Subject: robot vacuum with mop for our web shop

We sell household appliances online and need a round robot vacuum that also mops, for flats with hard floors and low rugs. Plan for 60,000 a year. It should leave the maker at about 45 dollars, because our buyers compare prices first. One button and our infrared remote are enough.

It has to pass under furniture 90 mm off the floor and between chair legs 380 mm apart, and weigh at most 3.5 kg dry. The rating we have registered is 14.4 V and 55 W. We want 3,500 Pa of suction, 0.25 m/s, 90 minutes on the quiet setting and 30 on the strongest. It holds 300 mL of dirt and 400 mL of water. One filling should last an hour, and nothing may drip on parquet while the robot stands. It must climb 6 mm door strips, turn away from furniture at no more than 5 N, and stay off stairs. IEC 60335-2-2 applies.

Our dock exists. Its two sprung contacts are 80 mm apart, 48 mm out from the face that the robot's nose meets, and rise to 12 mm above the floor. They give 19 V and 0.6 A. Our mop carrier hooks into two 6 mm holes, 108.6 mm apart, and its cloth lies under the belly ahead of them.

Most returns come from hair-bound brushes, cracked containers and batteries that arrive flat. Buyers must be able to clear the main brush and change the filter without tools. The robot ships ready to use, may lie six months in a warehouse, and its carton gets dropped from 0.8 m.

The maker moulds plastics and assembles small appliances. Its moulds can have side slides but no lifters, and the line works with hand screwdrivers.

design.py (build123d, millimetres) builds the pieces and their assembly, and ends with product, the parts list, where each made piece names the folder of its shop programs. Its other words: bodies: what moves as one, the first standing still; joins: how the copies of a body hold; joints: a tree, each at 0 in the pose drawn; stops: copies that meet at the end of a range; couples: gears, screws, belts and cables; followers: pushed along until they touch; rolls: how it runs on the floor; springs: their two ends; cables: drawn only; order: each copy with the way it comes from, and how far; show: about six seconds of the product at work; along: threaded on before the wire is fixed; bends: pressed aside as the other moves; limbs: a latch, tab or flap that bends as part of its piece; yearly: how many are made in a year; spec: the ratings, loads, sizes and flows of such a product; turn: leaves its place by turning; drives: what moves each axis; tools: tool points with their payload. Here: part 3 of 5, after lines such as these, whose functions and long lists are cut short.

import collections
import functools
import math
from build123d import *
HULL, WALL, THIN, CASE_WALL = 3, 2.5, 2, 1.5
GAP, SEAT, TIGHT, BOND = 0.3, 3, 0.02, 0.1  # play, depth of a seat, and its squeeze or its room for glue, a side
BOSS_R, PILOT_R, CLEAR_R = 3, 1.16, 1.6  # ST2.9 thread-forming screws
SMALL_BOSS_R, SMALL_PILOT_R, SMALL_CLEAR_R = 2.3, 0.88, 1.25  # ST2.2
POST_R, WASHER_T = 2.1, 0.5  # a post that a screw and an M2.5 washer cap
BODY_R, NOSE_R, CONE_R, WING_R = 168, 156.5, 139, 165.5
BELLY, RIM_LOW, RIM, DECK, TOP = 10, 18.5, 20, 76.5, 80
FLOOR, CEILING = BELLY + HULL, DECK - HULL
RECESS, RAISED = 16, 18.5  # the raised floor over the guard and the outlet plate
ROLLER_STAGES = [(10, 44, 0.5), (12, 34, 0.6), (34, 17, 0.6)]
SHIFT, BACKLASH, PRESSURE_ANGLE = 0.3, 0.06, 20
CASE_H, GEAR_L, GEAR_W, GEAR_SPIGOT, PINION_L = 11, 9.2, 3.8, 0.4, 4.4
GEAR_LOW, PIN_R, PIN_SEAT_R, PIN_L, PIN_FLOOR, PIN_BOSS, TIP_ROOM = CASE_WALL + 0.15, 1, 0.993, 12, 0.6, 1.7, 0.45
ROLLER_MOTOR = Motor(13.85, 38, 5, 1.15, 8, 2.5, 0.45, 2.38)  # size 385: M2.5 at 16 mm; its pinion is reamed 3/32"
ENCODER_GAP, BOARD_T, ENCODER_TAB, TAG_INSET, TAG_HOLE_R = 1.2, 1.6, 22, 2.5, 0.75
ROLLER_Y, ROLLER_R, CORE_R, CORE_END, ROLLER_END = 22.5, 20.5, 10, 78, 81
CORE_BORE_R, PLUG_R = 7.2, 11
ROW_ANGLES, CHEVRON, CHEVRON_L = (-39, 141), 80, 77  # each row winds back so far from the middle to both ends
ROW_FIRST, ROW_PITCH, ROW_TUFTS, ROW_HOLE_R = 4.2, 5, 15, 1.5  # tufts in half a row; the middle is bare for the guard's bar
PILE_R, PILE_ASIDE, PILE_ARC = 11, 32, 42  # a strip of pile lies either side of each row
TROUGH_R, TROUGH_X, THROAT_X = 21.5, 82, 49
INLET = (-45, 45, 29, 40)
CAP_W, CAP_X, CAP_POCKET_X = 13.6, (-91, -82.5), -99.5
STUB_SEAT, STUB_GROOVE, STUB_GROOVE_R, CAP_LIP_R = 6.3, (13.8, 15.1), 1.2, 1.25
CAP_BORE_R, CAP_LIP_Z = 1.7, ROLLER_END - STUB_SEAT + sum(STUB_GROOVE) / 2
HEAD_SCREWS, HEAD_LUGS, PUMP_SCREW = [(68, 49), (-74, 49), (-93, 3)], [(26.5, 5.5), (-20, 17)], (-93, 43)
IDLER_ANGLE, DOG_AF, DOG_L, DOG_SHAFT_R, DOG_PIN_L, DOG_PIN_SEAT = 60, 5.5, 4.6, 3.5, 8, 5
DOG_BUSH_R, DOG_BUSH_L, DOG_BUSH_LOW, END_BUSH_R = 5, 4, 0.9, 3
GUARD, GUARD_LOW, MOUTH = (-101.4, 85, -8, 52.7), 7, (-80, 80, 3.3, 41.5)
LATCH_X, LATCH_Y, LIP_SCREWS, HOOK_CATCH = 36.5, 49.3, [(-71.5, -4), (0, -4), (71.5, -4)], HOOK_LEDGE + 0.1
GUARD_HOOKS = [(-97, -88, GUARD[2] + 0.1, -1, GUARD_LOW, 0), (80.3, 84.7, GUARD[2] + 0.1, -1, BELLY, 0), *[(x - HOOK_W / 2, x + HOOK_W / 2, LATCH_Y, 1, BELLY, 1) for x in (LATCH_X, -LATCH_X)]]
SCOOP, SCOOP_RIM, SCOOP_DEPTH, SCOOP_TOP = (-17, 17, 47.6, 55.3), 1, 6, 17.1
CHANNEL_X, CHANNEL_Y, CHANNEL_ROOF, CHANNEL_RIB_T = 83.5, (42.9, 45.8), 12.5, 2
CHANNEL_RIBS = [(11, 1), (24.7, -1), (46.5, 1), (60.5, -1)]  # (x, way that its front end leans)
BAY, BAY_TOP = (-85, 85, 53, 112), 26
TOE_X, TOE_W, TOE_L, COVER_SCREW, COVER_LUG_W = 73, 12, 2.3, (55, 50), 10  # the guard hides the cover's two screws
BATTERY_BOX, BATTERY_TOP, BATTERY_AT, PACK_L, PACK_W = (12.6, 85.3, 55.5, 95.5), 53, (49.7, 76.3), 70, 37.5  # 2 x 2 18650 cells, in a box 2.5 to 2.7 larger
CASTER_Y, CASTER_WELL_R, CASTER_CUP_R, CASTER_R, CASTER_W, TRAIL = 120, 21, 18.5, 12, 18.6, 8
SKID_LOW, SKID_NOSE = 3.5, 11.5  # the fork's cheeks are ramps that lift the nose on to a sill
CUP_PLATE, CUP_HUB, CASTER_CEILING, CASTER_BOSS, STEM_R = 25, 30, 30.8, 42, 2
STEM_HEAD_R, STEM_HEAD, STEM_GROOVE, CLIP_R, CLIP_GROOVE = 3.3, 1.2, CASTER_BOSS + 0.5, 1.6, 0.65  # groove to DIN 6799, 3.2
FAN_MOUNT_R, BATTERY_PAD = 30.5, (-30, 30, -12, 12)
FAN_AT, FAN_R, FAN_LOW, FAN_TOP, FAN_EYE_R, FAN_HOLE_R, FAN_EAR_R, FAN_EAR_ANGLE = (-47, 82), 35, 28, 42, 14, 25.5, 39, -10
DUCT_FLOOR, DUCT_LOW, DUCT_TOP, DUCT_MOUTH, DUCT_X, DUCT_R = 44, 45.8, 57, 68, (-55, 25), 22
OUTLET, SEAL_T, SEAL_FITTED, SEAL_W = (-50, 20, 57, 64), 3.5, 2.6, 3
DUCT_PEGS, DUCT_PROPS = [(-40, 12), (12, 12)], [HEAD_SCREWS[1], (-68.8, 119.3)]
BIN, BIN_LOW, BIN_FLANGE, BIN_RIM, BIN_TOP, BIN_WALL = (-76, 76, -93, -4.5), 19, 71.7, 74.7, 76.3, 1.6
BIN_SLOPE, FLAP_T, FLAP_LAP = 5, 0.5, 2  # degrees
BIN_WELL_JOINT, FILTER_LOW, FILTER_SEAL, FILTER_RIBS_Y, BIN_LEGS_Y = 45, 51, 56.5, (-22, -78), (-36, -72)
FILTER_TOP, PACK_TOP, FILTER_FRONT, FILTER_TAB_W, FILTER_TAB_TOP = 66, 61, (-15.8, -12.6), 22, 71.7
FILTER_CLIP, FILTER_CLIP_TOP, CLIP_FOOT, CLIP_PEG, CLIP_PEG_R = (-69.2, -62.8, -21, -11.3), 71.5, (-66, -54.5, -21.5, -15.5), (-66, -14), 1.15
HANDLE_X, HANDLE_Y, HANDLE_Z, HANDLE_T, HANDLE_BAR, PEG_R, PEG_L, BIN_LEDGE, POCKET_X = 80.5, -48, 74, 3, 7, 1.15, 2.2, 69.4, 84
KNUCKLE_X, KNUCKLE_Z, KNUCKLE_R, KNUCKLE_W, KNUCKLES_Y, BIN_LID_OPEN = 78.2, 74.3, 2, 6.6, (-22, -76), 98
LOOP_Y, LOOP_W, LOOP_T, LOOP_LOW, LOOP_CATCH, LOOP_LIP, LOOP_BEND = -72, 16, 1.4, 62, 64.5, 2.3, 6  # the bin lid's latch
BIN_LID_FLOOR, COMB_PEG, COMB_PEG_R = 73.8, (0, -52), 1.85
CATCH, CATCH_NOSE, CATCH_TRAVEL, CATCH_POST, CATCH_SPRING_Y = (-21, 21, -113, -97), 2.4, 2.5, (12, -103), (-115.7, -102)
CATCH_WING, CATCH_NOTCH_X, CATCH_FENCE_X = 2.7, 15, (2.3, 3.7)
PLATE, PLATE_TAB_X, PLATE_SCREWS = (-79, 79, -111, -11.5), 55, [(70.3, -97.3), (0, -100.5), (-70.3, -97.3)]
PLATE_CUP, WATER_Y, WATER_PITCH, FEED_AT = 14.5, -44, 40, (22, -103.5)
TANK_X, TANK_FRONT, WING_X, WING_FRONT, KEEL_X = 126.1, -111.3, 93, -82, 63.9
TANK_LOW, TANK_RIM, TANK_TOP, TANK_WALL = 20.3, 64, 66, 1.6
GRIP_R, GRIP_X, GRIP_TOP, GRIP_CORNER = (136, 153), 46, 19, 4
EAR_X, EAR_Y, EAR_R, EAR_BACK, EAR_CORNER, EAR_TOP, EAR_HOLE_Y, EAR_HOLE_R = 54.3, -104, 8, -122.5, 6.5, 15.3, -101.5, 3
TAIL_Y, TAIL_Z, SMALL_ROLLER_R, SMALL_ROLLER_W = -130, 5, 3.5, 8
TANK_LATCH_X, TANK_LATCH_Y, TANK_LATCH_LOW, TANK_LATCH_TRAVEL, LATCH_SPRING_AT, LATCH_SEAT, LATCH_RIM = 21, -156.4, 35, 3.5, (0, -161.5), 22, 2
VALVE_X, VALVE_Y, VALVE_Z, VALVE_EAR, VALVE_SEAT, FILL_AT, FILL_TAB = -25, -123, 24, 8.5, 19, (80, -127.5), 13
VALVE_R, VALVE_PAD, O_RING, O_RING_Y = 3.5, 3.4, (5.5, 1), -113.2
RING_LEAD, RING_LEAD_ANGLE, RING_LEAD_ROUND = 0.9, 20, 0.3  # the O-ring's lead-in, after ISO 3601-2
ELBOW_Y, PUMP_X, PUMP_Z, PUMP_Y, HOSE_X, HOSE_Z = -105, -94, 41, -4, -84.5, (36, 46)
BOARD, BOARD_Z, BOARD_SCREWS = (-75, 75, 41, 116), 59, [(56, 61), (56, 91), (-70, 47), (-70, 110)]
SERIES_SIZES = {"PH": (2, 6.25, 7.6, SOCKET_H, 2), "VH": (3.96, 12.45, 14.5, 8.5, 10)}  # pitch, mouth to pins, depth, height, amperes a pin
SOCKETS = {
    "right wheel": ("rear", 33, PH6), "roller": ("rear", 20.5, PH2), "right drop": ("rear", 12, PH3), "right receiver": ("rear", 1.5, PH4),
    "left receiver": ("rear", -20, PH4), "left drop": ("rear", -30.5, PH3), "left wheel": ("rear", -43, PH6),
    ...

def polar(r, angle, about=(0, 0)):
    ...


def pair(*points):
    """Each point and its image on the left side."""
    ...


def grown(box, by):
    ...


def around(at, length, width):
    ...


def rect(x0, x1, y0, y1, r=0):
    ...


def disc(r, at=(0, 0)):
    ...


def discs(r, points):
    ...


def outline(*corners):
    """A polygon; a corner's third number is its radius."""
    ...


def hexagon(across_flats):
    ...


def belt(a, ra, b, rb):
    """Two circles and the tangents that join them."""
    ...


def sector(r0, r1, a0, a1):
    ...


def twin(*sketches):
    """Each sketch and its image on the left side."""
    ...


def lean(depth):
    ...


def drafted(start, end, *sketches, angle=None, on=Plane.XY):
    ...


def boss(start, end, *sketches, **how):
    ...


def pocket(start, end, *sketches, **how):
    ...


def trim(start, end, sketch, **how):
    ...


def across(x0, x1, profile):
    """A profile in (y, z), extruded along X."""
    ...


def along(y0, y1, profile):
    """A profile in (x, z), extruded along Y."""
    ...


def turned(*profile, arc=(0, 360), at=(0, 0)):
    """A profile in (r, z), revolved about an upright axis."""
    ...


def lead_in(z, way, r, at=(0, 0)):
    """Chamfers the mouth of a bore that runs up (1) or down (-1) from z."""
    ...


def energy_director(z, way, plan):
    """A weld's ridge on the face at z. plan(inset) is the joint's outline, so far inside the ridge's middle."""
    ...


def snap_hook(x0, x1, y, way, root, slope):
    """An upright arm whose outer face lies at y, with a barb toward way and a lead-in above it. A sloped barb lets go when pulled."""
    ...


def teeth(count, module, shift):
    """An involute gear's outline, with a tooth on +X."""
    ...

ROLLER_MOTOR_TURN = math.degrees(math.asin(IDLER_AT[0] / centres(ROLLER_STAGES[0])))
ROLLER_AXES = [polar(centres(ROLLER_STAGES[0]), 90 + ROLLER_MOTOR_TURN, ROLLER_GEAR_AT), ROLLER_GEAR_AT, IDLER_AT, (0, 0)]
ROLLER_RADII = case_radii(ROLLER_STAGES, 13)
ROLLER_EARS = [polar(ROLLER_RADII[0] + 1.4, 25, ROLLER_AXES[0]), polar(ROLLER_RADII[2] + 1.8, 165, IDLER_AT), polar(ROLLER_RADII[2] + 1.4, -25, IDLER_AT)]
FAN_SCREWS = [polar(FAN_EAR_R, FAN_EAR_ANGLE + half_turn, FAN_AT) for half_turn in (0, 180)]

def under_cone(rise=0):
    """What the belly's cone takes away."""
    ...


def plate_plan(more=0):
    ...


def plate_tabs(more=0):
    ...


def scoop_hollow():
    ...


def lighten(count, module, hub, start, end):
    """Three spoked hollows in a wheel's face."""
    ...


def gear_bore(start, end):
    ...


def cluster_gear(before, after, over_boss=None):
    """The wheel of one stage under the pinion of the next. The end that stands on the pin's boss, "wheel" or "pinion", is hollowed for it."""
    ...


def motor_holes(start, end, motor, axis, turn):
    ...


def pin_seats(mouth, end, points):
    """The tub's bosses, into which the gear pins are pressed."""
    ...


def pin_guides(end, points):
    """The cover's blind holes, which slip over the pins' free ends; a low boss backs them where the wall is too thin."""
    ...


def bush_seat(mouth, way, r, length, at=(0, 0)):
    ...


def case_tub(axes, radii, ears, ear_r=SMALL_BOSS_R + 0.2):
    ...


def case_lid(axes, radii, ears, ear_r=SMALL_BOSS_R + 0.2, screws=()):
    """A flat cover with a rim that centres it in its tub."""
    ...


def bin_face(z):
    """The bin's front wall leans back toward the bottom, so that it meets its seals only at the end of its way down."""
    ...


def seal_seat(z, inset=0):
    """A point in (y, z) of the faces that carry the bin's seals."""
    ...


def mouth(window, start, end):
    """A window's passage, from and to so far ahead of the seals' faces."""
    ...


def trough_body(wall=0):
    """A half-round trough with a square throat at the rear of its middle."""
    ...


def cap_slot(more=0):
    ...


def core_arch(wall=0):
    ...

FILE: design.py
@functools.cache
def make_roller_housing():
    roof, lugs = ROLLER_R + CAP_W / 2 + 0.1, [(ROLLER_Y + y, ROLLER_R + z) for y, z in HEAD_LUGS]
    with BuildPart() as housing:
        add(trough_body(THIN))
        trim(RAISED, 50, rect(-120, TROUGH_X + 1, -20, 60), angle=0)
        boss(RAISED, roof + THIN, cap_slot(THIN))
        add(core_arch(THIN))
        boss(RAISED, RAISED + THIN, *[belt((x, y), BOSS_R + 0.3, (x, ROLLER_Y), BOSS_R + 2) for x, y in (*HEAD_SCREWS, PUMP_SCREW)])
        boss(RAISED, RAISED + 9.5, *discs(BOSS_R, HEAD_SCREWS))
        boss(RAISED + 9.5, DUCT_FLOOR, disc(THIN, DUCT_PROPS[0]))
        boss(RAISED, PUMP_Z - 9.5, disc(SMALL_BOSS_R + 0.1, PUMP_SCREW))
        # Lugs of the gearcase, saddle of the pump and pegs of the duct
        for y, z in lugs:
            boss(RAISED, z + 2.6, rect(TROUGH_X - 6, TROUGH_X + 0.3, y - 2.7 - 3 * (y > ROLLER_Y), y + 2.7 + 3 * (y < ROLLER_Y)))
        pocket(RAISED - 1, 60, rect(TROUGH_X, 100, -20, 60), angle=0)
        boss(roof + 1, PUMP_Z - 5, rect(PUMP_X - 5, PUMP_X + 6, ROLLER_Y - 1, ROLLER_Y + 1))
        add(along(ROLLER_Y - 2, ROLLER_Y + 2, disc(7.8, (PUMP_X, PUMP_Z))), mode=Mode.SUBTRACT)
        boss(DUCT_FLOOR - 0.5, DUCT_LOW, *discs(1.5, DUCT_PEGS))
        add([trough_body(), core_arch()], mode=Mode.SUBTRACT)
        pocket(RAISED - 1, roof, cap_slot())
        add(mouth(INLET, -1, 3), mode=Mode.SUBTRACT)
        pocket(RAISED, RAISED + 8.3, *discs(PILOT_R, HEAD_SCREWS))
        pocket(PUMP_Z - 9.5, RAISED + 1.5, disc(SMALL_PILOT_R, PUMP_SCREW))
        pocket(TROUGH_X + 0.1, TROUGH_X - 7, *discs(SMALL_PILOT_R, lugs), on=Plane.YZ)
    return housing.part


@functools.cache
def make_roller_case():
    """Its floor closes the trough's right end."""
    with BuildPart() as case:
        case_tub(ROLLER_AXES, ROLLER_RADII, ROLLER_EARS)
        end_wall = (disc(TROUGH_R + THIN) & rect(-30, 30, RAISED + 0.1 - ROLLER_R, 30)) + disc(3, HEAD_LUGS[0]) + belt(HEAD_LUGS[0], 3, (20, 4), 4) + belt(HEAD_LUGS[1], 3, (-15, 13), 4)
        boss(CASE_WALL, 0, end_wall)
        boss(CASE_WALL, DOG_BUSH_LOW + DOG_BUSH_L, disc(DOG_BUSH_R + 1.5))
        bush_seat(DOG_BUSH_LOW + DOG_BUSH_L, -1, DOG_BUSH_R, DOG_BUSH_L)
        pocket(-0.1, CASE_WALL, disc(DOG_SHAFT_R + 0.4))
        motor_holes(-0.1, CASE_WALL + 0.1, ROLLER_MOTOR, ROLLER_AXES[0], 90 + ROLLER_MOTOR_TURN)
        pin_seats(CASE_WALL + PIN_BOSS, PIN_FLOOR, ROLLER_AXES[1:3])
        pocket(-0.1, CASE_WALL + 0.1, *discs(SMALL_CLEAR_R, HEAD_LUGS))
        pocket(CASE_H, CASE_WALL, *discs(SMALL_PILOT_R, ROLLER_EARS))
    return case.part


@functools.cache
def make_roller_cover():
    with BuildPart() as cover:
        case_lid(ROLLER_AXES, ROLLER_RADII, ROLLER_EARS)
        boss(CASE_H + CASE_WALL, CASE_H + SEAT + 1.2, disc(END_BUSH_R + 1.6))
        bush_seat(CASE_H, 1, END_BUSH_R, SEAT)
        pin_guides(PIN_FLOOR + PIN_L + 0.1, ROLLER_AXES[1:3])
        pocket(CASE_H - 0.1, CASE_H + CASE_WALL + 0.1, *discs(SMALL_CLEAR_R, ROLLER_EARS))
    return cover.part


@functools.cache
def make_roller_cluster():
    return cluster_gear(*ROLLER_STAGES[:2], "wheel")


@functools.cache
def make_idler():
    _, count, module = ROLLER_STAGES[1]
    with BuildPart() as gear:
        boss(0, GEAR_SPIGOT, disc(PIN_R + 1))
        boss(GEAR_SPIGOT, GEAR_SPIGOT + GEAR_W, teeth(count, module, -SHIFT), angle=0)
        boss(GEAR_SPIGOT + GEAR_W, GEAR_L - PIN_BOSS, disc(PIN_R + 1.05))
        lighten(count, module, PIN_R + 2, GEAR_SPIGOT, GEAR_SPIGOT + 2)
        gear_bore(0, GEAR_L - PIN_BOSS)
    return gear.part


@functools.cache
def make_drive_dog():
    """The last gear, with the hexagon that turns the roller. Its neck and its steel pin each run in a bronze bush."""
    low, top, (_, count, module) = DOG_BUSH_LOW + DOG_BUSH_L + 0.15, GEAR_LOW + GEAR_L, ROLLER_STAGES[2]
    with BuildPart() as gear:
        boss(top, top - GEAR_SPIGOT - GEAR_W, teeth(count, module, SHIFT))
        boss(top - GEAR_SPIGOT - GEAR_W, low, disc(DOG_SHAFT_R + 0.9), angle=2)
        boss(low, -0.6, disc(DOG_SHAFT_R - 0.03))
        boss(-0.6, -0.6 - DOG_L, hexagon(DOG_AF))
        pocket(top, top - DOG_PIN_SEAT, disc(1.5 - TIGHT), angle=0)
        lead_in(top, -1, 1.5 - TIGHT)
        pocket(top - DOG_PIN_SEAT, 0, disc(1.1))
    return gear.part


# The roller's pieces are drawn from its middle: the core along X, the others along Z
def row_places():
    """Where each tuft stands on the core's axis, with Z pointing out through it."""
    spots = [side * (ROW_FIRST + ROW_PITCH * k) for side in (1, -1) for k in range(ROW_TUFTS)]
    return [Pos(x, 0, 0) * Rot(row - 90 - CHEVRON * abs(x) / CHEVRON_L, 0, 0) for row in ROW_ANGLES for x in spots]


def core_bores():
    """Two cores meet in the middle."""
    return [drafted(side * CORE_END, 0, disc(CORE_BORE_R), on=Plane.YZ)[0] for side in (1, -1)]


@functools.cache
def roller_blank():
    with BuildPart() as blank:
        add(across(-CORE_END, CORE_END, disc(CORE_R)))
        add(core_bores(), mode=Mode.SUBTRACT)
    return blank.part


@functools.cache
def make_roller_tube():
    """The moulded core; the tufting machine drills its holes."""
    hole = drafted(CORE_R / 2, CORE_R + 1, disc(ROW_HOLE_R), angle=0)[0]
    with BuildPart() as tube:
        add(roller_blank())
        add([place * hole for place in row_places()], mode=Mode.SUBTRACT)
    return tube.part


def roller_plug(hub_r, depth):
    r = CORE_BORE_R - 0.03
    add(turned((0, ROLLER_END), (PLUG_R, ROLLER_END, 0.5), (PLUG_R, CORE_END), (r, CORE_END), (r - 0.09, CORE_END - 7), (r - 1.35, CORE_END - 7),
               (r - 1.45, ROLLER_END - THIN), (hub_r + 0.1, ROLLER_END - THIN), (hub_r, ROLLER_END - depth), (0, ROLLER_END - depth)))


@functools.cache
def make_drive_plug():
    with BuildPart() as plug:
        roller_plug(DOG_AF / 2 + 1.75, DOG_L + 2)
        pocket(ROLLER_END, ROLLER_END - DOG_L - 0.3, hexagon(DOG_AF + 0.25))
        lead_in(ROLLER_END, -1, DOG_AF / 2 + 0.5)
    return plug.part


@functools.cache
def make_idle_plug():
    with BuildPart() as plug:
        roller_plug(3.5, 7.5)
        pocket(ROLLER_END, ROLLER_END - STUB_SEAT, disc(1.5 - TIGHT), angle=0)
        lead_in(ROLLER_END, -1, 1.5 - TIGHT)
    return plug.part


@functools.cache
def make_end_cap():
    """Its bush is shut in between the shoulder and the hair seal. Two fingers snap into the stub's groove, and let go when it is pulled."""
    x0, x1, lip = -CAP_X[1], -CAP_X[0], CAP_LIP_Z
    hub = x0 + SEAT + 0.8
    finger = turned((CAP_BORE_R, hub), (2.45, hub), (2.4, lip + 0.7), (1.65, lip + 0.7), (CAP_LIP_R, lip + 0.25), (CAP_LIP_R, lip - 0.2), (1.65, lip - 0.7))
    with BuildPart() as cap:
        boss(x0, x1, rect(*around((0, 0), CAP_W, CAP_W), 2))
        pocket(x1, x0 + THIN, rect(*around((0, 0), CAP_W - 3, CAP_W - 3), 1))
        boss(x0 + THIN, hub, disc(END_BUSH_R + 1.1))
        add(finger & drafted(hub, x1, rect(-3, 3, -1, 1))[0])
        bush_seat(x0, 1, END_BUSH_R, SEAT)
        pocket(x0 + SEAT, hub, disc(CAP_BORE_R))
    return cap.part


@functools.cache
def make_roller_tuft():
    root, tip = CORE_R + 1, ROLLER_R - 0.3
    with BuildPart() as tuft:
        boss(CORE_BORE_R + 0.2, root, disc(ROW_HOLE_R + 0.04), angle=0)
        boss(root, tip, disc(1), angle=-5)
        for a in range(0, 360, 45):
            extrude(Pos(0, 0, root) * disc(0.6, polar(0.9, a)), math.hypot(1.05, tip - root), dir=(*polar(1.05, a), tip - root))
    return tuft.part


@functools.cache
def make_pile_strip():
    section = sector(CORE_R + 0.03, PILE_R, -PILE_ARC / 2, PILE_ARC / 2)
    with BuildPart() as strip:
        add(Solid.extrude_linear_with_rotation(section.face(), (0, 0, 0), (0, 0, CHEVRON_L), -CHEVRON))
        add(strip.part.mirror(Plane.XY))
    return strip.part


def guard_profile(rise=0):
    """The guard's sole in (y, z): level round the mouth, then a ramp up to the belly."""
    return [(GUARD[2], GUARD_LOW + rise), (MOUTH[3] + 1.5 - rise / 4, GUARD_LOW + rise), (MOUTH[3] + 6 - rise / 4, BELLY + rise), (GUARD[3], BELLY + rise)]


def centre_bar(rise=0):
    return [(MOUTH[2] - 1, BELLY + 0.3 + rise), (MOUTH[2] + 1.2, BELLY + 0.3 + rise), (9 + rise / 2, GUARD_LOW - 1.7 + rise), (37 - rise / 2, GUARD_LOW - 1.7 + rise), (MOUTH[3] + 0.5, GUARD_LOW + rise)]

@functools.cache
def make_guard():
    x0, x1, y0, y1 = GUARD
    with BuildPart() as guard:
        add(across(x0, x1, outline(*guard_profile(), *guard_profile(THIN)[::-1])))
        boss(GUARD_LOW + 1, BELLY + THIN, rect(-x1 - THIN, x1, y0, MOUTH[2] + THIN))
        pocket(GUARD_LOW - 0.1, BELLY, rect(-x1 - 0.1, x1 + 1, y0 - 1, MOUTH[2] + 0.1))
        pocket(BELLY + THIN + 0.5, GUARD_LOW - 0.1, rect(*grown(MOUTH, 0.05)))
        # Channel ahead of the mouth, with the slanted ramps that lift it over a carpet's edge
        rear, front = CHANNEL_Y
        hump = outline((MOUTH[3] + 0.1, GUARD_LOW + 1), (MOUTH[3] + 0.15, BELLY + 0.7), (rear + 0.1, CHANNEL_ROOF + 1.3), (front + 1.1, CHANNEL_ROOF + 1.3), (front + 1.15, BELLY + 0.2), (rear, GUARD_LOW + 1))
        add(across(-x1, x1, hump) & drafted(GUARD_LOW, RECESS, rect(-x1 + 0.02, x1 - 0.02, 0, y1))[0])
        channel = outline((rear, GUARD_LOW - 1), (rear + 0.05, BELLY), (rear + 0.9, CHANNEL_ROOF), (front - 0.2, CHANNEL_ROOF), (front, BELLY), (y1 - 3, BELLY), (y1 - 3, GUARD_LOW - 1))
        add(across(-x1, x1, channel) & drafted(GUARD_LOW - 1, RECESS, rect(-CHANNEL_X, CHANNEL_X, 0, y1))[0], mode=Mode.SUBTRACT)
        ramp = across(-x1, x1, outline((rear - 0.5, GUARD_LOW), (rear + 0.3, GUARD_LOW), (front + 1, BELLY), (front + 1, CHANNEL_ROOF + 0.5), (rear - 0.2, CHANNEL_ROOF + 0.5)))
        ribs = twin(*[Pos(x, (rear + front) / 2) * Rot(0, 0, -20 * way) * rect(*around((0, 0), CHANNEL_RIB_T, 8)) for x, way in CHANNEL_RIBS])
        add([ramp & rib for rib in drafted(CHANNEL_ROOF + 1, GUARD_LOW - 1, *ribs)])
        add(across(-1.2, 1.2, outline(*centre_bar(), *centre_bar(1.7)[::-1])))
        # Walls up to the raised floor, and the seat of the roller's end cap
        boss(CHANNEL_ROOF + 1, RECESS, rect(-TROUGH_X - 2, TROUGH_X - 1, MOUTH[3] + 2, MOUTH[3] + 3.6))
        boss(GUARD_LOW + 1.9, RECESS, rect(x0 + 0.3, x0 + 1.9, y0 + 4, MOUTH[3] + 1))
        boss(BELLY + 1, RECESS, rect(-TROUGH_X - 2, TROUGH_X - 1, -0.9, 0.7))
        boss(GUARD_LOW + 1, ROLLER_R - CAP_W / 2 - 0.05, *[rect(CAP_X[0] - 1, CAP_X[1], ROLLER_Y + way * 3, ROLLER_Y + way * 4.5) for way in (1, -1)])
        boss(GUARD_LOW + 1, ROLLER_R + 3, rect(CAP_X[0] - 1.9, CAP_X[0] - 0.05, ROLLER_Y - 6, ROLLER_Y + 6))
        boss(BELLY + 1, RECESS - 0.2, *discs(SMALL_BOSS_R, LIP_SCREWS))
        pocket(BELLY, RECESS, *discs(SMALL_PILOT_R, LIP_SCREWS))
        # Finger scoop, latches and rear hooks
        cup = rect(*grown(SCOOP, SCOOP_RIM), 2.5 + SCOOP_RIM)
        boss(BELLY, BELLY + THIN, cup)
        boss(BELLY + THIN, SCOOP_TOP, cup, angle=8)
        pocket(BELLY, BELLY + SCOOP_DEPTH, rect(*SCOOP, 2.5), angle=10)
        pocket(BELLY - 0.3, BELLY + THIN + 0.1, *twin(rect(LATCH_X - 6.5, LATCH_X + 6.5, LATCH_Y, y1 + 1)))
        for hook in GUARD_HOOKS:
            snap_hook(*hook)
    return guard.part


@functools.cache
def make_lip_strip():
    with BuildPart() as strip:
        boss(GUARD_LOW, BELLY, rect(-GUARD[1] + 0.1, GUARD[1], GUARD[2], MOUTH[2] - 0.3))
        pocket(BELLY, BELLY - 0.9, rect(MOUTH[0] - 0.2, MOUTH[1] + 0.2, -0.7, 5))
        pocket(BELLY, BELLY - 1.8, rect(MOUTH[0] - 0.2, MOUTH[1] + 0.2, -0.6, 0.75))
        pocket(GUARD_LOW, GUARD_LOW + 1.6, *discs(2.25, LIP_SCREWS))
        pocket(GUARD_LOW, BELLY, *discs(SMALL_CLEAR_R, LIP_SCREWS))
    return strip.part


LIP_SECTION = [(-0.5, BELLY - 1.8), (0.7, BELLY - 1.8), (0.7, BELLY - 1), (3.1, BELLY - 1), (5.85, 0.3), (6.75, 0.6), (3.9, BELLY), (-0.5, BELLY)]


@functools.cache
def make_rubber_lip():
    with BuildPart() as lip:
        boss(MOUTH[0] + 0.2, MOUTH[1] - 0.2, outline(*LIP_SECTION), angle=0, on=Plane.YZ)
    return lip.part


# ======== Caster, drawn about its stem
@functools.cache
def make_caster_cup():
    half, low = CASTER_W / 2 + 0.3, CASTER_R + 2.5
    with BuildPart() as cup:
        add(turned((0, CUP_PLATE), (CASTER_CUP_R - 1.7, CUP_PLATE, 3), (CASTER_CUP_R - 1.5, low), (CASTER_CUP_R, low), (CASTER_CUP_R - 0.2, CUP_PLATE + THIN, 4.5), (STEM_R + 2.3, CUP_PLATE + THIN), (STEM_R + 2.3, CUP_HUB), (0, CUP_HUB)))
        pocket(low - 1, CUP_PLATE - 0.3, rect(-half - 0.2, half + 0.2, -30, 0))
        fork = outline((-12.6, CUP_PLATE + 0.5), (-12, SKID_LOW, 3), (-5, SKID_LOW, 6), (16, SKID_NOSE), (16, CUP_PLATE + 0.5))
        inside = turned((0, 2), (CASTER_CUP_R - 0.95, 2), (CASTER_CUP_R - 0.8, low), (CASTER_CUP_R - 0.9, CUP_PLATE + 1, 3.8), (0, CUP_PLATE + 1))
        for side in (1, -1):
            add(across(side * 8, side * 14, fork) & drafted(CUP_PLATE + 0.5, 2, rect(side * (half - 0.15), side * (half + THIN + 0.3), -20, 20))[0] & inside)
        # The axle's seats are open underneath
        slot = outline((-TRAIL - 1.1, CASTER_R), (-TRAIL - 1.5, 0), (1.5 - TRAIL, 0), (1.1 - TRAIL, CASTER_R))
        add(across(-13, 13, disc(1.5 - TIGHT, (-TRAIL, CASTER_R)) + slot), mode=Mode.SUBTRACT)
        pocket(CUP_PLATE, CUP_HUB, disc(STEM_R - 0.03), angle=0)
        lead_in(CUP_PLATE, 1, STEM_R - 0.03)
    return cup.part


@functools.cache
def make_caster_roller():
    """A barrel, cored from both ends."""
    half = CASTER_W / 2
    with BuildPart() as roller:
        with BuildSketch(Plane.XZ):
            with BuildLine():
                crown = ThreePointArc((CASTER_R - 1.8, -half), (CASTER_R, 0), (CASTER_R - 1.8, half))
                Polyline(crown @ 1, (0, half), (0, -half), crown @ 0)
            make_face()
        revolve(axis=Axis.Z)
        for side in (1, -1):
            pocket(side * half, side, disc(CASTER_R - 3.4) - disc(3.2))
            pocket(side * half, 0, disc(1.7))
    return roller.part


@functools.cache
def make_caster_stem():
    groove, r, low = STEM_GROOVE, STEM_R, CUP_PLATE - STEM_HEAD
    with BuildPart() as stem:
        add(turned((0, low), (STEM_HEAD_R, low, 0.3), (STEM_HEAD_R, CUP_PLATE), (r, CUP_PLATE), (r, groove), (CLIP_R, groove), (CLIP_R, groove + CLIP_GROOVE), (r, groove + CLIP_GROOVE),
                   (r, groove + 1.9), (r - 0.3, groove + 2.2), (0, groove + 2.2)))
    return stem.part


@functools.cache
def make_battery_cover():
    """Two toes lie on the chassis in front, and two lugs are screwed to it under the guard."""
    with BuildPart() as cover:
        x0, x1, y0, y1 = BAY
        boss(BELLY, BELLY + THIN, outline((x0, y0), (x1, y0), (x1, y1, 4), (x0, y1, 4)) - disc(CASTER_WELL_R + 0.1, (0, CASTER_Y)))
        pocket(BELLY, BELLY + THIN, scoop_hollow(), *twin(rect(LATCH_X - 7.5, LATCH_X + 7.5, y0 - 1, y0 + 1)))  # room for the guard's scoop and for a nail at its latches
        boss(BELLY + 1, BELLY + THIN + 2, *[rect(x0 + 3, BATTERY_BOX[0] - 4, y, y + 1.4) - disc(15.5, FAN_AT) - disc(5, FAN_SCREWS[1]) for y in (60, 72, 84, 94)])
        top, (x, y), half = BELLY + THIN, COVER_SCREW, COVER_LUG_W / 2
        boss(top, top + 0.1, *twin(rect(TOE_X - TOE_W / 2, TOE_X + TOE_W / 2, y1 - 3.5, y1)))
        boss(top + 0.1, top + 0.1 + THIN, *twin(rect(TOE_X - TOE_W / 2, TOE_X + TOE_W / 2, y1 - 3.5, y1 + TOE_L)))
        side = outline((y0, top), (y0 + 2.3, top), (y0 + 2.2, RECESS), (y - 5, RECESS), (y - 5, RECESS - CASE_WALL), (y0 - 0.1, RECESS - CASE_WALL))
        plans = twin(rect(x - half, x + half, y - 3.6, y0 + 6, 3))
        add([across(-x1, x1, side) & lug for lug in drafted(top, RECESS, *plans)])
        pocket(RECESS - CASE_WALL, RECESS, *discs(CLEAR_R, pair(COVER_SCREW)))
    return cover.part


# ======== Air: bin, filters, duct and seals
def bin_box(inset=0, z=BIN_FLANGE):
    return *grown(BIN, -inset - lean(BIN_FLANGE - z))[:3], bin_face(z) - inset


def bin_plan(inset=0, z=BIN_FLANGE):
    return rect(*bin_box(inset, z), max(4 - inset, 1))


def bin_body(wall=0):
    """The tub's outside, or the room inside it."""
    sections = [(Pos(0, 0, z) * bin_plan(wall, z)).wire() for z in (BIN_LOW + wall, BIN_FLANGE)]
    return Solid.make_loft(sections, ruled=True) + drafted(BIN_FLANGE, BIN_RIM, bin_plan(wall))[0]


def bin_windows(reach):
    return [mouth(window, -SEAL_FITTED - BIN_WALL - 1, reach) for window in (INLET, OUTLET)]


def knuckle(y0, y1, arm, parting):
    """A length of the bin lid's hinge, on the arm that carries it."""
    barrel = along(y0 - 1, y1 + 1, disc(KNUCKLE_R, (KNUCKLE_X, KNUCKLE_Z)) + arm)
    return barrel & drafted(parting, TOP, rect(0, 90, y0, y1))[0].fuse(*drafted(parting, BIN_LEDGE, rect(0, 90, y0, y1), angle=0))


def hinge_bores(r, reach=0):
    """The pins go in from the front and the rear."""
    return [along(y - way * PIN_L / 2, y + way * (PIN_L / 2 + reach), disc(r, (KNUCKLE_X, KNUCKLE_Z))) for y, way in zip(KNUCKLES_Y, (1, -1))]


@functools.cache
def make_bin():
    x0, x1, y0, y1 = BIN
    under, ear_x = BIN_FLANGE - THIN, HANDLE_X - GAP
    with BuildPart() as tub:
        add(bin_body())
        # Flange, and the tab that the catch holds, with its lead-in
        boss(BIN_FLANGE, under, rect(0.1 - HANDLE_X - HANDLE_T, HANDLE_X + HANDLE_T - 0.1, HANDLE_Y - 8, 0, 4), rect(x1 - 1, ear_x + 0.1, KNUCKLES_Y[1] - 8, HANDLE_Y, 1), rect(-14, 14, y0 - 3, y0 + 1, 1.5))
        add(across(-15, 15, outline((y0 - 3.4, under), (y0 - 3.4, BIN_FLANGE + 0.1), (y0 - 2.2, under))), mode=Mode.SUBTRACT)
        # The lid's hinge on the right and the barb of its latch on the left; the handle's ears
        post = rect(KNUCKLE_X - KNUCKLE_R + 0.01, KNUCKLE_X + KNUCKLE_R - 0.01, BIN_FLANGE - 1, KNUCKLE_Z) + rect(x1 - 1, KNUCKLE_X, BIN_FLANGE - 1, KNUCKLE_Z - 0.3)
        add([knuckle(*sorted((y + way * (KNUCKLE_W / 2 + 0.2), y + way * PIN_L / 2)), post, BIN_FLANGE) for y in KNUCKLES_Y for way in (1, -1)])
        add(hinge_bores(PIN_SEAT_R), mode=Mode.SUBTRACT)
        barb = outline((x0 + 1, LOOP_CATCH + 0.1), (x0 - 0.95, LOOP_CATCH + 0.1), (x0 - 1.03, BIN_FLANGE), (x0, BIN_RIM - 0.5), (x0 + 1, BIN_RIM - 0.5))
        add(along(LOOP_Y - 4.5, LOOP_Y + 4.5, barb))
        boss(BIN_FLANGE, HANDLE_Z + 1.8, *twin(rect(ear_x - 2.8, ear_x + 0.04, HANDLE_Y - 2.5, HANDLE_Y + 2.5)))
        peg = turned((0, ear_x - 0.5), (PEG_R, ear_x - 0.5), (PEG_R, ear_x + PEG_L), (PEG_R - 0.4, ear_x + PEG_L + 0.4), (0, ear_x + PEG_L + 0.4))
        add([Plane((0, HANDLE_Y, HANDLE_Z), z_dir=(side, 0, 0)).location * peg for side in (1, -1)])
        # The room, its two windows and the ribs that the filter stands on
        add([bin_body(BIN_WALL), *bin_windows(-1)], mode=Mode.SUBTRACT)
        boss(BIN_LOW + 1, FILTER_LOW, *twin(*[rect(x1 - 6.5, x1 - 0.8, y - 0.75, y + 0.75) for y in FILTER_RIBS_Y]))
    return tub.part


def flap_plan():
    """It laps the inlet all round; the strip above is stuck to the wall."""
    x0, x1, z0, z1 = grown(INLET, FLAP_LAP)
    return x0, x1, z0, z1 + 3


@functools.cache
def make_bin_flap():
    """The air lifts it; without air it lies on the leaning wall and keeps the dirt in."""
    with BuildPart() as flap:
        boss(0, FLAP_T, rect(*flap_plan(), 2))
    return flap.part


@functools.cache
def make_bin_handle():
    """Its arms are sprung over the bin's pegs; their square heels meet the flange when it stands upright."""
    x, y, half = HANDLE_X, BIN[3] + 0.5, HANDLE_Z - BIN_FLANGE
    with BuildPart() as handle:
        bail = rect(-x - HANDLE_T, x + HANDLE_T, -100, y + HANDLE_BAR, 4) - rect(-x, x, -101, y, 1)
        boss(HANDLE_Z, HANDLE_Z + half, bail)
        boss(HANDLE_Z, HANDLE_Z - half, bail)
        heel = disc(half - 0.01, (HANDLE_Y, HANDLE_Z)) + rect(HANDLE_Y - half + 0.01, HANDLE_Y, HANDLE_Z, HANDLE_Z + half + 1) + rect(HANDLE_Y, 10, 60, 90)
        add(across(-90, 90, heel - disc(PEG_R + 0.1, (HANDLE_Y, HANDLE_Z))), mode=Mode.INTERSECT)
    return handle.part


def loop_window():
    return drafted(BIN_TOP + 0.1, LOOP_CATCH, rect(BIN[0] - 5, BIN[0], LOOP_Y - 5, LOOP_Y + 5))[0]


@functools.cache
def make_bin_lid():
    """It lies on the bin's rim: a tray that holds the comb, with a skirt for the seal and four legs over the filter's frame."""
    x0 = BIN[0]
    back, skirt = x0 - GAP - LOOP_T, BIN_LID_FLOOR - 4
    with BuildPart() as lid:
        boss(BIN_RIM, BIN_TOP, bin_plan())
        boss(BIN_RIM, skirt, bin_plan(4.6))
        pocket(skirt, BIN_LID_FLOOR - BIN_WALL, bin_plan(6.3), angle=2)
        legs = twin(*[rect(*around((BIN[1] - 5.5, y), 2, 10)) for y in BIN_LEGS_Y])
        boss(skirt, FILTER_TOP + 0.1, *[leg & (bin_plan(4.75) - bin_plan(6.2)) for leg in legs])
        pocket(BIN_TOP, BIN_LID_FLOOR, bin_plan(6.4))
        # The comb's straight peg
        boss(BIN_LID_FLOOR, BIN_TOP - 0.2, disc(COMB_PEG_R, COMB_PEG))
        # Hinge knuckles, and the latch: a loop with a finger lip
        add([knuckle(at - KNUCKLE_W / 2, at + KNUCKLE_W / 2, rect(BIN[1] - 1, KNUCKLE_X, BIN_RIM, BIN_TOP), BIN_RIM) for at in KNUCKLES_Y])
        add(hinge_bores(PIN_R + 0.1), mode=Mode.SUBTRACT)
        loop = outline((x0 + 1, BIN_TOP), (back + 0.15, BIN_TOP), (back, LOOP_LOW + LOOP_T), (back - LOOP_LIP, LOOP_LOW + LOOP_T), (back - LOOP_LIP, LOOP_LOW), (x0 - GAP, LOOP_LOW), (x0 - GAP + 0.14, BIN_RIM), (x0 + 1, BIN_RIM))
        add((along(LOOP_Y - LOOP_W, LOOP_Y + LOOP_W, loop) & drafted(BIN_TOP, LOOP_LOW, rect(x0 - 9, x0 + 2, LOOP_Y - LOOP_W / 2, LOOP_Y + LOOP_W / 2))[0]) - loop_window())
    return lid.part


@functools.cache
def make_bin_seal():
    """A band round the lid's skirt, with a thin lip that folds against the bin's wall."""
    with BuildPart() as seal:
        boss(BIN_RIM - 3, BIN_RIM, bin_plan(3) - bin_plan(4.8))
        boss(BIN_RIM - 3, BIN_RIM - 2.3, bin_plan(1.2) - bin_plan(4))
    return seal.part


@functools.cache
def make_comb():
    x, y = COMB_PEG
    with BuildPart() as comb:
        boss(BIN_LID_FLOOR, BIN_LID_FLOOR + THIN, outline((x - 39, y - 14, 3), (x + 17, y - 14, 3), (x + 31, y - 20, 3), (x + 45, y + 4, 3), (x + 32, y + 15, 2), (x - 37, y + 15, 3)))
        pocket(BIN_LID_FLOOR - 0.1, BIN_TOP, *[rect(x - 27 + 3 * k, x - 25.6 + 3 * k, y + 9, y + 16) for k in range(19)])
        # Three slits leave two sprung bars, which grip the lid's peg
        grip = COMB_PEG_R - 2 * TIGHT
        pocket(BIN_LID_FLOOR - 0.1, BIN_TOP, disc(grip, COMB_PEG), rect(x - 8, x + 8, y - 1.5, y + 1.5), *[rect(x - 8, x + 8, y + way * 3.3, y + way * 4.3) for way in (1, -1)])
        lead_in(BIN_LID_FLOOR, 1, grip, COMB_PEG)
    return comb.part


def filter_room():
    return *bin_box(6.2, FILTER_SEAL)[:3], FILTER_FRONT[0]


@functools.cache
def make_filter_frame():
    """The HEPA pack is potted in it over the foam and the mesh; the cassette is lifted out by its tab and changed whole.
    Above the seal its front wall stands back, and the clean air passes down before it to the bin's outlet."""
    x0, x1, y0, y1 = grown(filter_room(), -3)
    step, (back, front), half = (x1 - x0 + 3) / 4, FILTER_FRONT, FILTER_TAB_W / 2
    with BuildSketch() as tab:
        with BuildLine():
            arc = ThreePointArc((-half, FILTER_TOP), (0, FILTER_TAB_TOP), (half, FILTER_TOP))
            Line(arc @ 1, arc @ 0)
        make_face()
    with BuildPart() as frame:
        boss(FILTER_SEAL, FILTER_LOW, bin_plan(3.2, FILTER_SEAL))
        boss(FILTER_SEAL, FILTER_TOP, rect(*bin_box(3.8, FILTER_SEAL)[:3], front, 2))
        pocket(FILTER_TOP, FILTER_LOW + CASE_WALL, rect(*grown(filter_room(), 0.45), 1))
        pocket(FILTER_LOW - 0.1, FILTER_LOW + CASE_WALL + 0.1, *[rect(x0 + step * k, x0 + step * (k + 1) - 3, y0, y1, 2) for k in range(4)])
        pocket(FILTER_LOW, FILTER_SEAL - CASE_WALL, rect(x0 - 3.5, x1 + 3.5, back + 2.2, front + 1.8, 1))
        add(along(back, front, tab.sketch) & drafted(FILTER_TOP, FILTER_TAB_TOP + 1, rect(-20, 20, back + 0.5, front - 0.5))[0])
        boss(FILTER_TOP, FILTER_TOP + SEAT, disc(CLIP_PEG_R, CLIP_PEG))
    return frame.part


@functools.cache
def make_filter_seal():
    """Moulded on to the frame: a band with a thin lip that folds against the bin's wall."""
    with BuildPart() as seal:
        boss(FILTER_SEAL, FILTER_SEAL - 3, bin_plan(2.05, FILTER_SEAL))
        boss(FILTER_SEAL, FILTER_SEAL - 0.8, bin_plan(1.2, FILTER_SEAL))
        pocket(FILTER_SEAL, FILTER_LOW, bin_plan(3.2, FILTER_SEAL))
    return seal.part


@functools.cache
def make_filter_clip():
    """Glued on the frame's peg; the rib under its foot holds the pack's corner down."""
    x0, x1, y0, _ = FILTER_CLIP
    wall = filter_room()[3] + 0.25
    with BuildPart() as clip:
        boss(FILTER_TOP, FILTER_CLIP_TOP, rect(*FILTER_CLIP, 1))
        fillet(clip.edges().group_by(Axis.Z)[-1], 0.6)
        boss(FILTER_TOP, FILTER_TOP + THIN, rect(*CLIP_FOOT, 0.8))
        boss(FILTER_TOP, PACK_TOP, rect(x1 - 0.5, CLIP_FOOT[1] - 1, wall - CASE_WALL, wall))
        pocket(FILTER_TOP, FILTER_CLIP_TOP - CASE_WALL, rect(x0 + 1.4, x1 - 1.4, y0 + 1.4, wall - 1.8))
        pocket(FILTER_TOP, FILTER_TOP + SEAT + 0.5, disc(CLIP_PEG_R + BOND, CLIP_PEG), angle=0)
    return clip.part


@functools.cache
def make_foam_filter():
    with BuildPart() as pad:
        boss(0, 2, rect(*grown(filter_room(), 0.2), 1))
    return pad.part


def seal_ring(window):
    with BuildPart() as seal:
        x0, x1, z0, z1 = window
        boss(0, SEAL_T, rect(*grown(window, SEAL_W), 3 + SEAL_W) - rect(x0, x1, z0, z1, 3), angle=0)
    return seal.part


@functools.cache
def make_inlet_seal():
    return seal_ring(INLET)


@functools.cache
def make_outlet_seal():
    return seal_ring(OUTLET)


@functools.cache
def make_fan_seal():
    with BuildPart() as seal:
        boss(0, 3, disc(DUCT_R) - disc(FAN_EYE_R + 1))
    return seal.part


@functools.cache
def make_fan_mount():
    with BuildPart() as ring:
        boss(0, 3, disc(FAN_MOUNT_R) - disc(FAN_HOLE_R))
    return ring.part


def duct_plan(inset=0, more=0):
    (x0, x1), i, y = DUCT_X, inset, seal_seat(DUCT_LOW, inset)[0] - more
    inlet = outline((x0 + i, y), (x1 - i, y), (x1 - i, 22 - i / 2, 8), (FAN_AT[0] + DUCT_R - 6 - i, FAN_AT[1] - 8 - i / 2), (FAN_AT[0] - 10, FAN_AT[1] - 8), (x0 + i, 30))
    return inlet + belt(FAN_AT, DUCT_R - i, (-35, 30), 20 - i - 0.3)


def duct_body(wall=0):
    roof = outline(seal_seat(40, wall), (120, 40), (120, DUCT_TOP - wall), (26 - wall / 3, DUCT_TOP - wall, 6), (10 - wall / 3, DUCT_MOUTH - wall, 6), seal_seat(DUCT_MOUTH - wall, wall))
    return drafted(DUCT_LOW - bool(wall), DUCT_MOUTH + 1, duct_plan(wall, 1))[0] & across(-100, 50, roof)


@functools.cache
def make_duct():
    with BuildPart() as duct:
        add(duct_body())
        add(duct_body(1.8), mode=Mode.SUBTRACT)
        add(mouth(OUTLET, -1, 2.6), mode=Mode.SUBTRACT)
    return duct.part


@functools.cache
def make_duct_floor():
    """It also holds the fan down, and carries the main board's left side."""
    posts = BOARD_SCREWS[2:]
    with BuildPart() as plate:
        boss(DUCT_FLOOR, DUCT_LOW, duct_plan(), disc(DUCT_R + 3, FAN_AT), *[belt(at, BOSS_R + 0.6, FAN_AT, 13) for at in (*FAN_SCREWS, *posts)])
        boss(DUCT_FLOOR, DUCT_LOW, *[belt(post, BOSS_R + 0.5, prop, 2.5) for post, prop in zip(posts, DUCT_PROPS)])
        boss(DUCT_LOW, DUCT_LOW + 1.2, duct_plan(1.95) - duct_plan(3.1))
        energy_director(DUCT_LOW, 1, lambda inset: duct_plan(0.9 + inset))
        boss(DUCT_LOW, BOARD_Z, *discs(BOSS_R, posts))
        pocket(DUCT_FLOOR - 0.1, DUCT_LOW + 0.1, disc(FAN_EYE_R + 1, FAN_AT), *discs(CLEAR_R, FAN_SCREWS), *discs(1.55, DUCT_PEGS))
        pocket(BOARD_Z, DUCT_LOW, *discs(PILOT_R, posts))
    return plate.part


@functools.cache
def make_bin_catch():
    """Slides back against its spring on four rails, the inner two astride the spring's fences. Its nose, a ramp of 60 degrees, lies over the bin's tab."""
    x0, x1, y0, y1 = CATCH
    front, notch, fence_in, fence_out = y1 + CATCH_WING, CATCH_NOTCH_X, *CATCH_FENCE_X
    with BuildPart() as catch:
        boss(DECK - THIN, DECK, outline((x0, front), (x0, y0, 7), (x1, y0, 7), (x1, front), (notch + 2.5, front), (notch, y1), (-notch, y1), (-notch - 2.5, front)))
        add(across(-12, 12, outline((y1 - 1.8, BIN_FLANGE + 0.1), (y1 + CATCH_NOSE, BIN_FLANGE + 0.1), (y1 + CATCH_NOSE, BIN_FLANGE + 0.5), (y1, DECK), (y1 - 1.8, DECK))))
        rails = twin(rect(x1 - 1.5, x1, y0 + 7, front), rect(fence_out + 0.1, fence_out + 1.6, y0 + 0.5, y1 - 2.8))
        boss(DECK - THIN, BIN_LEDGE + 0.05, *rails, *discs(POST_R + 1, pair(CATCH_POST)), rect(0.15 - fence_in, fence_in - 0.15, CATCH_SPRING_Y[1] - 0.03, CATCH_SPRING_Y[1] + 1.8))
        boss(BIN_LEDGE + 0.05, BIN_LEDGE - THIN - 0.15, *discs(POST_R, pair(CATCH_POST)))
        pocket(BIN_LEDGE - THIN - 0.15, DECK - THIN, *discs(SMALL_PILOT_R, pair(CATCH_POST)))
    return catch.part


# ======== Water: tank, latch and outlet plate
def tank_plan(inset=0):
    i = inset
    x, wing, y, front = TANK_X - i, WING_X + i, TANK_FRONT - i, WING_FRONT - i
    return disc(BODY_R - i) & outline((-x, -200), (x, -200), (x, front, 4 - i), (wing, front, 4 - i), (wing, y), (-wing, y), (-wing, front, 4 - i), (-x, front, 4 - i))


def latch_well(more=0):
    """The dry well that the latch slides in; its back is wider, for the latch's rails."""
    x, y = TANK_LATCH_X + GAP + more, TANK_LATCH_Y + 0.45 + more
    return rect(-x - 0.3, x + 0.3, -180, y) + rect(-x - 2.4, x + 2.4, y - 2.95 - 2 * more, y)


def grip_plan(more=0):
    with BuildSketch() as s:
        add((disc(GRIP_R[1] + more) - disc(GRIP_R[0] - more)) & rect(-GRIP_X - more, GRIP_X + more, -200, -100))
        fillet(s.vertices().filter_by(lambda v: abs(v.X) > GRIP_X - 1), GRIP_CORNER + more)
    return s.sketch


def tank_body(wall=0):
    top, keel = TANK_RIM + bool(wall) / 2, tank_plan(wall) & rect(-KEEL_X + wall, KEEL_X - wall, -200, 0)
    return drafted(top, TANK_LOW + wall, tank_plan(wall))[0] + (drafted(top, BELLY + wall, keel)[0] - under_cone(wall))


def tank_room():
    """What the water fills: 450 mL."""
    return tank_body(TANK_WALL).cut(*drafted(BELLY, TANK_RIM + 1, latch_well(2.4)), *drafted(BELLY, GRIP_TOP + TANK_WALL, grip_plan(TANK_WALL)))


def ear_plan(inset=0):
    """The right ear: a long pocket, round in front, that runs back into the keel."""
    r, back, corner = EAR_R - inset, EAR_BACK + inset, EAR_CORNER - inset
    return disc(r, (EAR_X, EAR_Y)) + outline((EAR_X - r, EAR_Y), (EAR_X - r, back, corner), (EAR_X + r, back, corner), (EAR_X + r, EAR_Y))


def valve_screws():
    return [(VALVE_X + way * VALVE_EAR, VALVE_Y) for way in (1, -1)]


def valve_bore():
    """Its outer mouth is a cone, which eases the valve's O-ring in."""
    r, throat = VALVE_R + 0.05, TANK_FRONT - lean(TANK_RIM - VALVE_Z) - RING_LEAD
    flare, end = (TANK_FRONT - throat) * math.tan(math.radians(RING_LEAD_ANGLE)), TANK_FRONT - VALVE_PAD - 0.5
    return about_spigot((0, TANK_FRONT), (r + flare, TANK_FRONT), (r, throat), (r, end), (0, end))

@functools.cache
def make_tank():
    with BuildPart() as tank:
        add(tank_body())
        add(tank_room(), mode=Mode.SUBTRACT)
        # The latch's well, its notch in the rear wall and the seat of its spring
        pocket(TANK_RIM, LATCH_SEAT - 1, latch_well() & disc(BODY_R - TANK_WALL))
        pocket(TANK_RIM, TANK_LATCH_LOW - TANK_LATCH_TRAVEL, rect(-TANK_LATCH_X - GAP - 0.3, TANK_LATCH_X + GAP + 0.3, -180, -160))
        boss(LATCH_SEAT - 1, LATCH_SEAT, disc(3, LATCH_SPRING_AT))
        boss(LATCH_SEAT, LATCH_SEAT + 3, disc(1.6, LATCH_SPRING_AT))
        # Finger grip under the keel, with two ribs left in it; lugs of the tail roller
        half = SMALL_ROLLER_W / 2 + 0.3
        pocket(BELLY - 0.1, GRIP_TOP, grip_plan() - rect(half, half + THIN, -200, 0) - rect(-half - THIN, -half, -200, 0))
        lug = outline((TAIL_Y - 6, BELLY + 0.5), (TAIL_Y - 2.5, TAIL_Z - 2.4, 2), (TAIL_Y + 2.5, TAIL_Z - 2.4, 2), (TAIL_Y + 12, BELLY + 0.5))
        add([across(-10, 10, lug) & drafted(BELLY + 0.5, 0, rect(side * (half - 0.1), side * (half + THIN + 0.1), -200, 0))[0] for side in (1, -1)])
        add(across(-8, 8, disc(PIN_SEAT_R, (TAIL_Y, TAIL_Z))), mode=Mode.SUBTRACT)
        # The ears' pockets and holes are the seat of the mop's two pegs
        wall = TANK_FRONT - 1.3
        boss(EAR_TOP, BELLY, *twin(ear_plan() & rect(0, KEEL_X, wall, 0)))
        boss(BELLY + 1, EAR_TOP, *twin(outline((EAR_X - EAR_R, wall), (EAR_X - EAR_R, EAR_BACK, EAR_CORNER), (KEEL_X - 1, EAR_BACK), (KEEL_X - 1, wall))))
        pocket(BELLY, EAR_TOP - TANK_WALL, *twin(ear_plan(TANK_WALL)), angle=3)
        pocket(EAR_TOP - TANK_WALL, EAR_TOP, *discs(EAR_HOLE_R, pair((EAR_X, EAR_HOLE_Y))))
        # Seat of the valve
        boss(BELLY + 1, VALVE_SEAT, *discs(SMALL_BOSS_R, valve_screws()))
        pocket(VALVE_SEAT, FLOOR, *discs(SMALL_PILOT_R, valve_screws()))
        boss(BELLY + 1, VALVE_Z + 5.5, rect(VALVE_X - 5.5, VALVE_X + 5.5, TANK_FRONT - VALVE_PAD - 0.1, TANK_FRONT - 1.2))
        add(valve_bore(), mode=Mode.SUBTRACT)
        cone = tank.faces().filter_by(GeomType.CONE).sort_by_distance((VALVE_X, TANK_FRONT, VALVE_Z))[0]
        fillet(cone.edges().filter_by(GeomType.LINE, reverse=True), RING_LEAD_ROUND)
    return tank.part


@functools.cache
def make_tank_cover():
    notch = rect(-TANK_LATCH_X - GAP, TANK_LATCH_X + GAP, -180, TANK_LATCH_Y + GAP)
    with BuildPart() as cover:
        boss(TANK_RIM, TANK_TOP, tank_plan() - notch)
        boss(TANK_RIM, TANK_RIM - 1.5, (tank_plan(TANK_WALL + 0.1) - tank_plan(TANK_WALL + 1.3)) - latch_well(3))
        energy_director(TANK_RIM, -1, lambda inset: tank_plan(TANK_WALL / 2 + inset) - latch_well(1.2 + inset))
        nail = (FILL_AT[0] - FILL_TAB - 5, FILL_AT[1])
        boss(TANK_RIM, TANK_RIM - 1.5, belt(FILL_AT, 12.8, nail, 7.8))
        pocket(TANK_TOP, TANK_TOP - 1.7, belt(FILL_AT, 11, nail, 6))
        pocket(TANK_RIM - 1.6, TANK_TOP - 1.6, disc(8, FILL_AT))
    return cover.part


@functools.cache
def make_fill_plug():
    """The pinhole lets air in as the pump draws; a fingernail lifts it by the tab."""
    seat = TANK_TOP - 1.7
    with BuildPart() as plug:
        add(turned((0.65, seat + 1.5), (10.5, seat + 1.5), (10.5, seat), (8.2, seat), (8.2, seat - 2.2), (7.6, seat - 3), (6.5, seat - 3), (6.5, seat), (0.65, seat)))
        boss(seat, seat + 1.5, belt((-6, 0), 4.5, (-FILL_TAB, 0), 3.5))
    return plug.part


@functools.cache
def make_tank_latch():
    """Drawn with Y up and Z toward the rear, from the robot's centre."""
    x, back = TANK_LATCH_X, -TANK_LATCH_Y
    wall = lambda r: drafted(-100, 0, disc(r), angle=0, on=Plane.XZ)[0]
    with BuildPart() as latch:
        boss(back, BODY_R + 1, outline((-x, TANK_TOP), (-x, TANK_LATCH_LOW, 3), (x, TANK_LATCH_LOW, 3), (x, TANK_TOP)))
        add(wall(BODY_R - 0.4), mode=Mode.INTERSECT)
        # The rails thicken upward as their slots do; the barb has a ramp of 24 degrees, and 1 mm of room behind the shell's wall
        add(across(-x - THIN, x + THIN, outline((TANK_LATCH_LOW + 3, back), (TANK_RIM, back), (TANK_RIM, back + 2.32), (TANK_LATCH_LOW + 3, back + 2.05))))
        add(across(-8, 8, outline((TANK_TOP - 1, back + 0.6), (TANK_TOP, back + 0.6), (TANK_TOP + 2.5, back + 6.2), (TANK_TOP + 2.5, back + 6.9), (TANK_TOP - 1, back + 6.9))))
        side, low, high = x - LATCH_RIM, TANK_LATCH_LOW + LATCH_RIM, TANK_TOP - LATCH_RIM
        pocket(BODY_R, back + THIN, outline((-side, high, 1.5), (-side, low, 5), (side, low, 5), (side, high, 1.5)), angle=4)
    return latch.part


@functools.cache
def make_small_roller():
    half = SMALL_ROLLER_W / 2
    with BuildPart() as roller:
        add(turned((PIN_R + 0.15, -half), (SMALL_ROLLER_R - 0.2, -half, 0.8), (SMALL_ROLLER_R, 0), (SMALL_ROLLER_R - 0.2, half, 0.8), (PIN_R + 0.15, half), (PIN_R + 0.1, 0)))
    return roller.part


def channel_plan(width):
    """The water's way: from the feed forward, then across the four holes."""
    reach = 1.5 * WATER_PITCH
    return belt((-reach, WATER_Y), width / 2, (reach, WATER_Y), width / 2) + belt(FEED_AT, width / 2, (FEED_AT[0], WATER_Y), width / 2)


def water_holes():
    return [(WATER_PITCH * (k - 1.5), WATER_Y) for k in range(4)]


@functools.cache
def make_outlet_plate():
    top = BELLY + THIN
    with BuildPart() as plate:
        boss(BELLY, top, plate_plan())
        boss(top, PLATE_CUP, *discs(BOSS_R + 1.4, PLATE_SCREWS))
        boss(top, top + 0.8, channel_plan(8.6) - channel_plan(6.2))
        boss(top, RECESS, *twin(rect(8, 44, PLATE[3] - 3, PLATE[3] - 1.6)))
        boss(top, RECESS, *[rect(-74, 74, y, y + 1.4) - channel_plan(11) for y in (-30, -58, -72, -86)])
        boss(top, top + 1.6, *[tab & plate_plan() for tab in plate_tabs(2)])
        pocket(BELLY - 0.1, top, *plate_tabs(GAP))
        pocket(BELLY - 0.1, top + 0.1, *twin(ear_plan(-GAP)), *discs(0.5, water_holes()))
        pocket(BELLY - 0.1, BELLY + 0.3, *discs(1.6, water_holes()))
        pocket(BELLY, FLOOR, *discs(BOSS_R, PLATE_SCREWS))
        pocket(FLOOR - 0.1, PLATE_CUP + 0.1, *discs(CLEAR_R, PLATE_SCREWS))
    return plate.part


@functools.cache
def make_channel_cover():
    low = BELLY + THIN
    with BuildPart() as cover:
        boss(low, low + 3, channel_plan(6))
        add(turned((0, low + 2), (1.76, low + 2), (1.63, 25), (0, 25), at=FEED_AT))
        boss(low + 3, RAISED, disc(2.2, FEED_AT), angle=3)
        pocket(low, low + 1.6, channel_plan(3))
        energy_director(low, -1, lambda inset: channel_plan(4.5 - 2 * inset))
        pocket(low, 25.1, disc(0.8, FEED_AT))
    return cover.part


# ======== Main board
@functools.cache
def make_main_board():
    with BuildPart() as board:
        boss(0, BOARD_T, rect(*BOARD, 3))
        pocket(0, BOARD_T, *discs(CLEAR_R, BOARD_SCREWS), *discs(0.85, [pin for name in ("battery", "switch") for pin in socket_pins(*socket_place(name), SOCKETS[name][2])]))
    return board.part


def socket_pins(mouth, facing, plug):
    pitch, back, *_ = SERIES_SIZES[plug.series]
    return [polar(pitch * (k - (plug.ways - 1) / 2), facing + 90, polar(-back, facing, mouth)) for k in range(plug.ways)]


def socket_place(name):
    """The middle of a socket's mouth on the board's edge, and the way it faces."""
    edge, at, _ = SOCKETS[name]
    return {"left": ((BOARD[0], at), 180), "right": ((BOARD[1], at), 0), "rear": ((at, BOARD[2]), -90), "front": ((at, BOARD[3]), 90)}[edge]


# ======== Pins that are knurled where they sit in plastic: (diameter, length, knurl from, to)
KNURLED_PINS = {"small axle": (2 * PIN_R, PIN_L, 10.4, 11.8), "caster axle": (3, 24, 21.8, 23.7), "pivot pin": (3, 8, 0.3, 4.3), "roller stub": (3, 16, 0.3, 6)}


def plain_pin(d, length):
    with BuildPart() as pin:
        add(turned((0, 0), (0.4 * d, 0), (d / 2, 0.1 * d), (d / 2, length - 0.1 * d), (0.4 * d, length), (0, length)))
    return pin.part


@functools.cache
def make_small_axle():
    return plain_pin(*KNURLED_PINS["small axle"][:2])


def make_caster_axle():
    return plain_pin(*KNURLED_PINS["caster axle"][:2])


@functools.cache
def make_pivot_pin():
    return plain_pin(*KNURLED_PINS["pivot pin"][:2])


def make_roller_stub():
    with BuildPart() as stub:
        add(plain_pin(*KNURLED_PINS["roller stub"][:2]))
        pocket(*STUB_GROOVE, disc(2) - disc(STUB_GROOVE_R))
    return stub.part
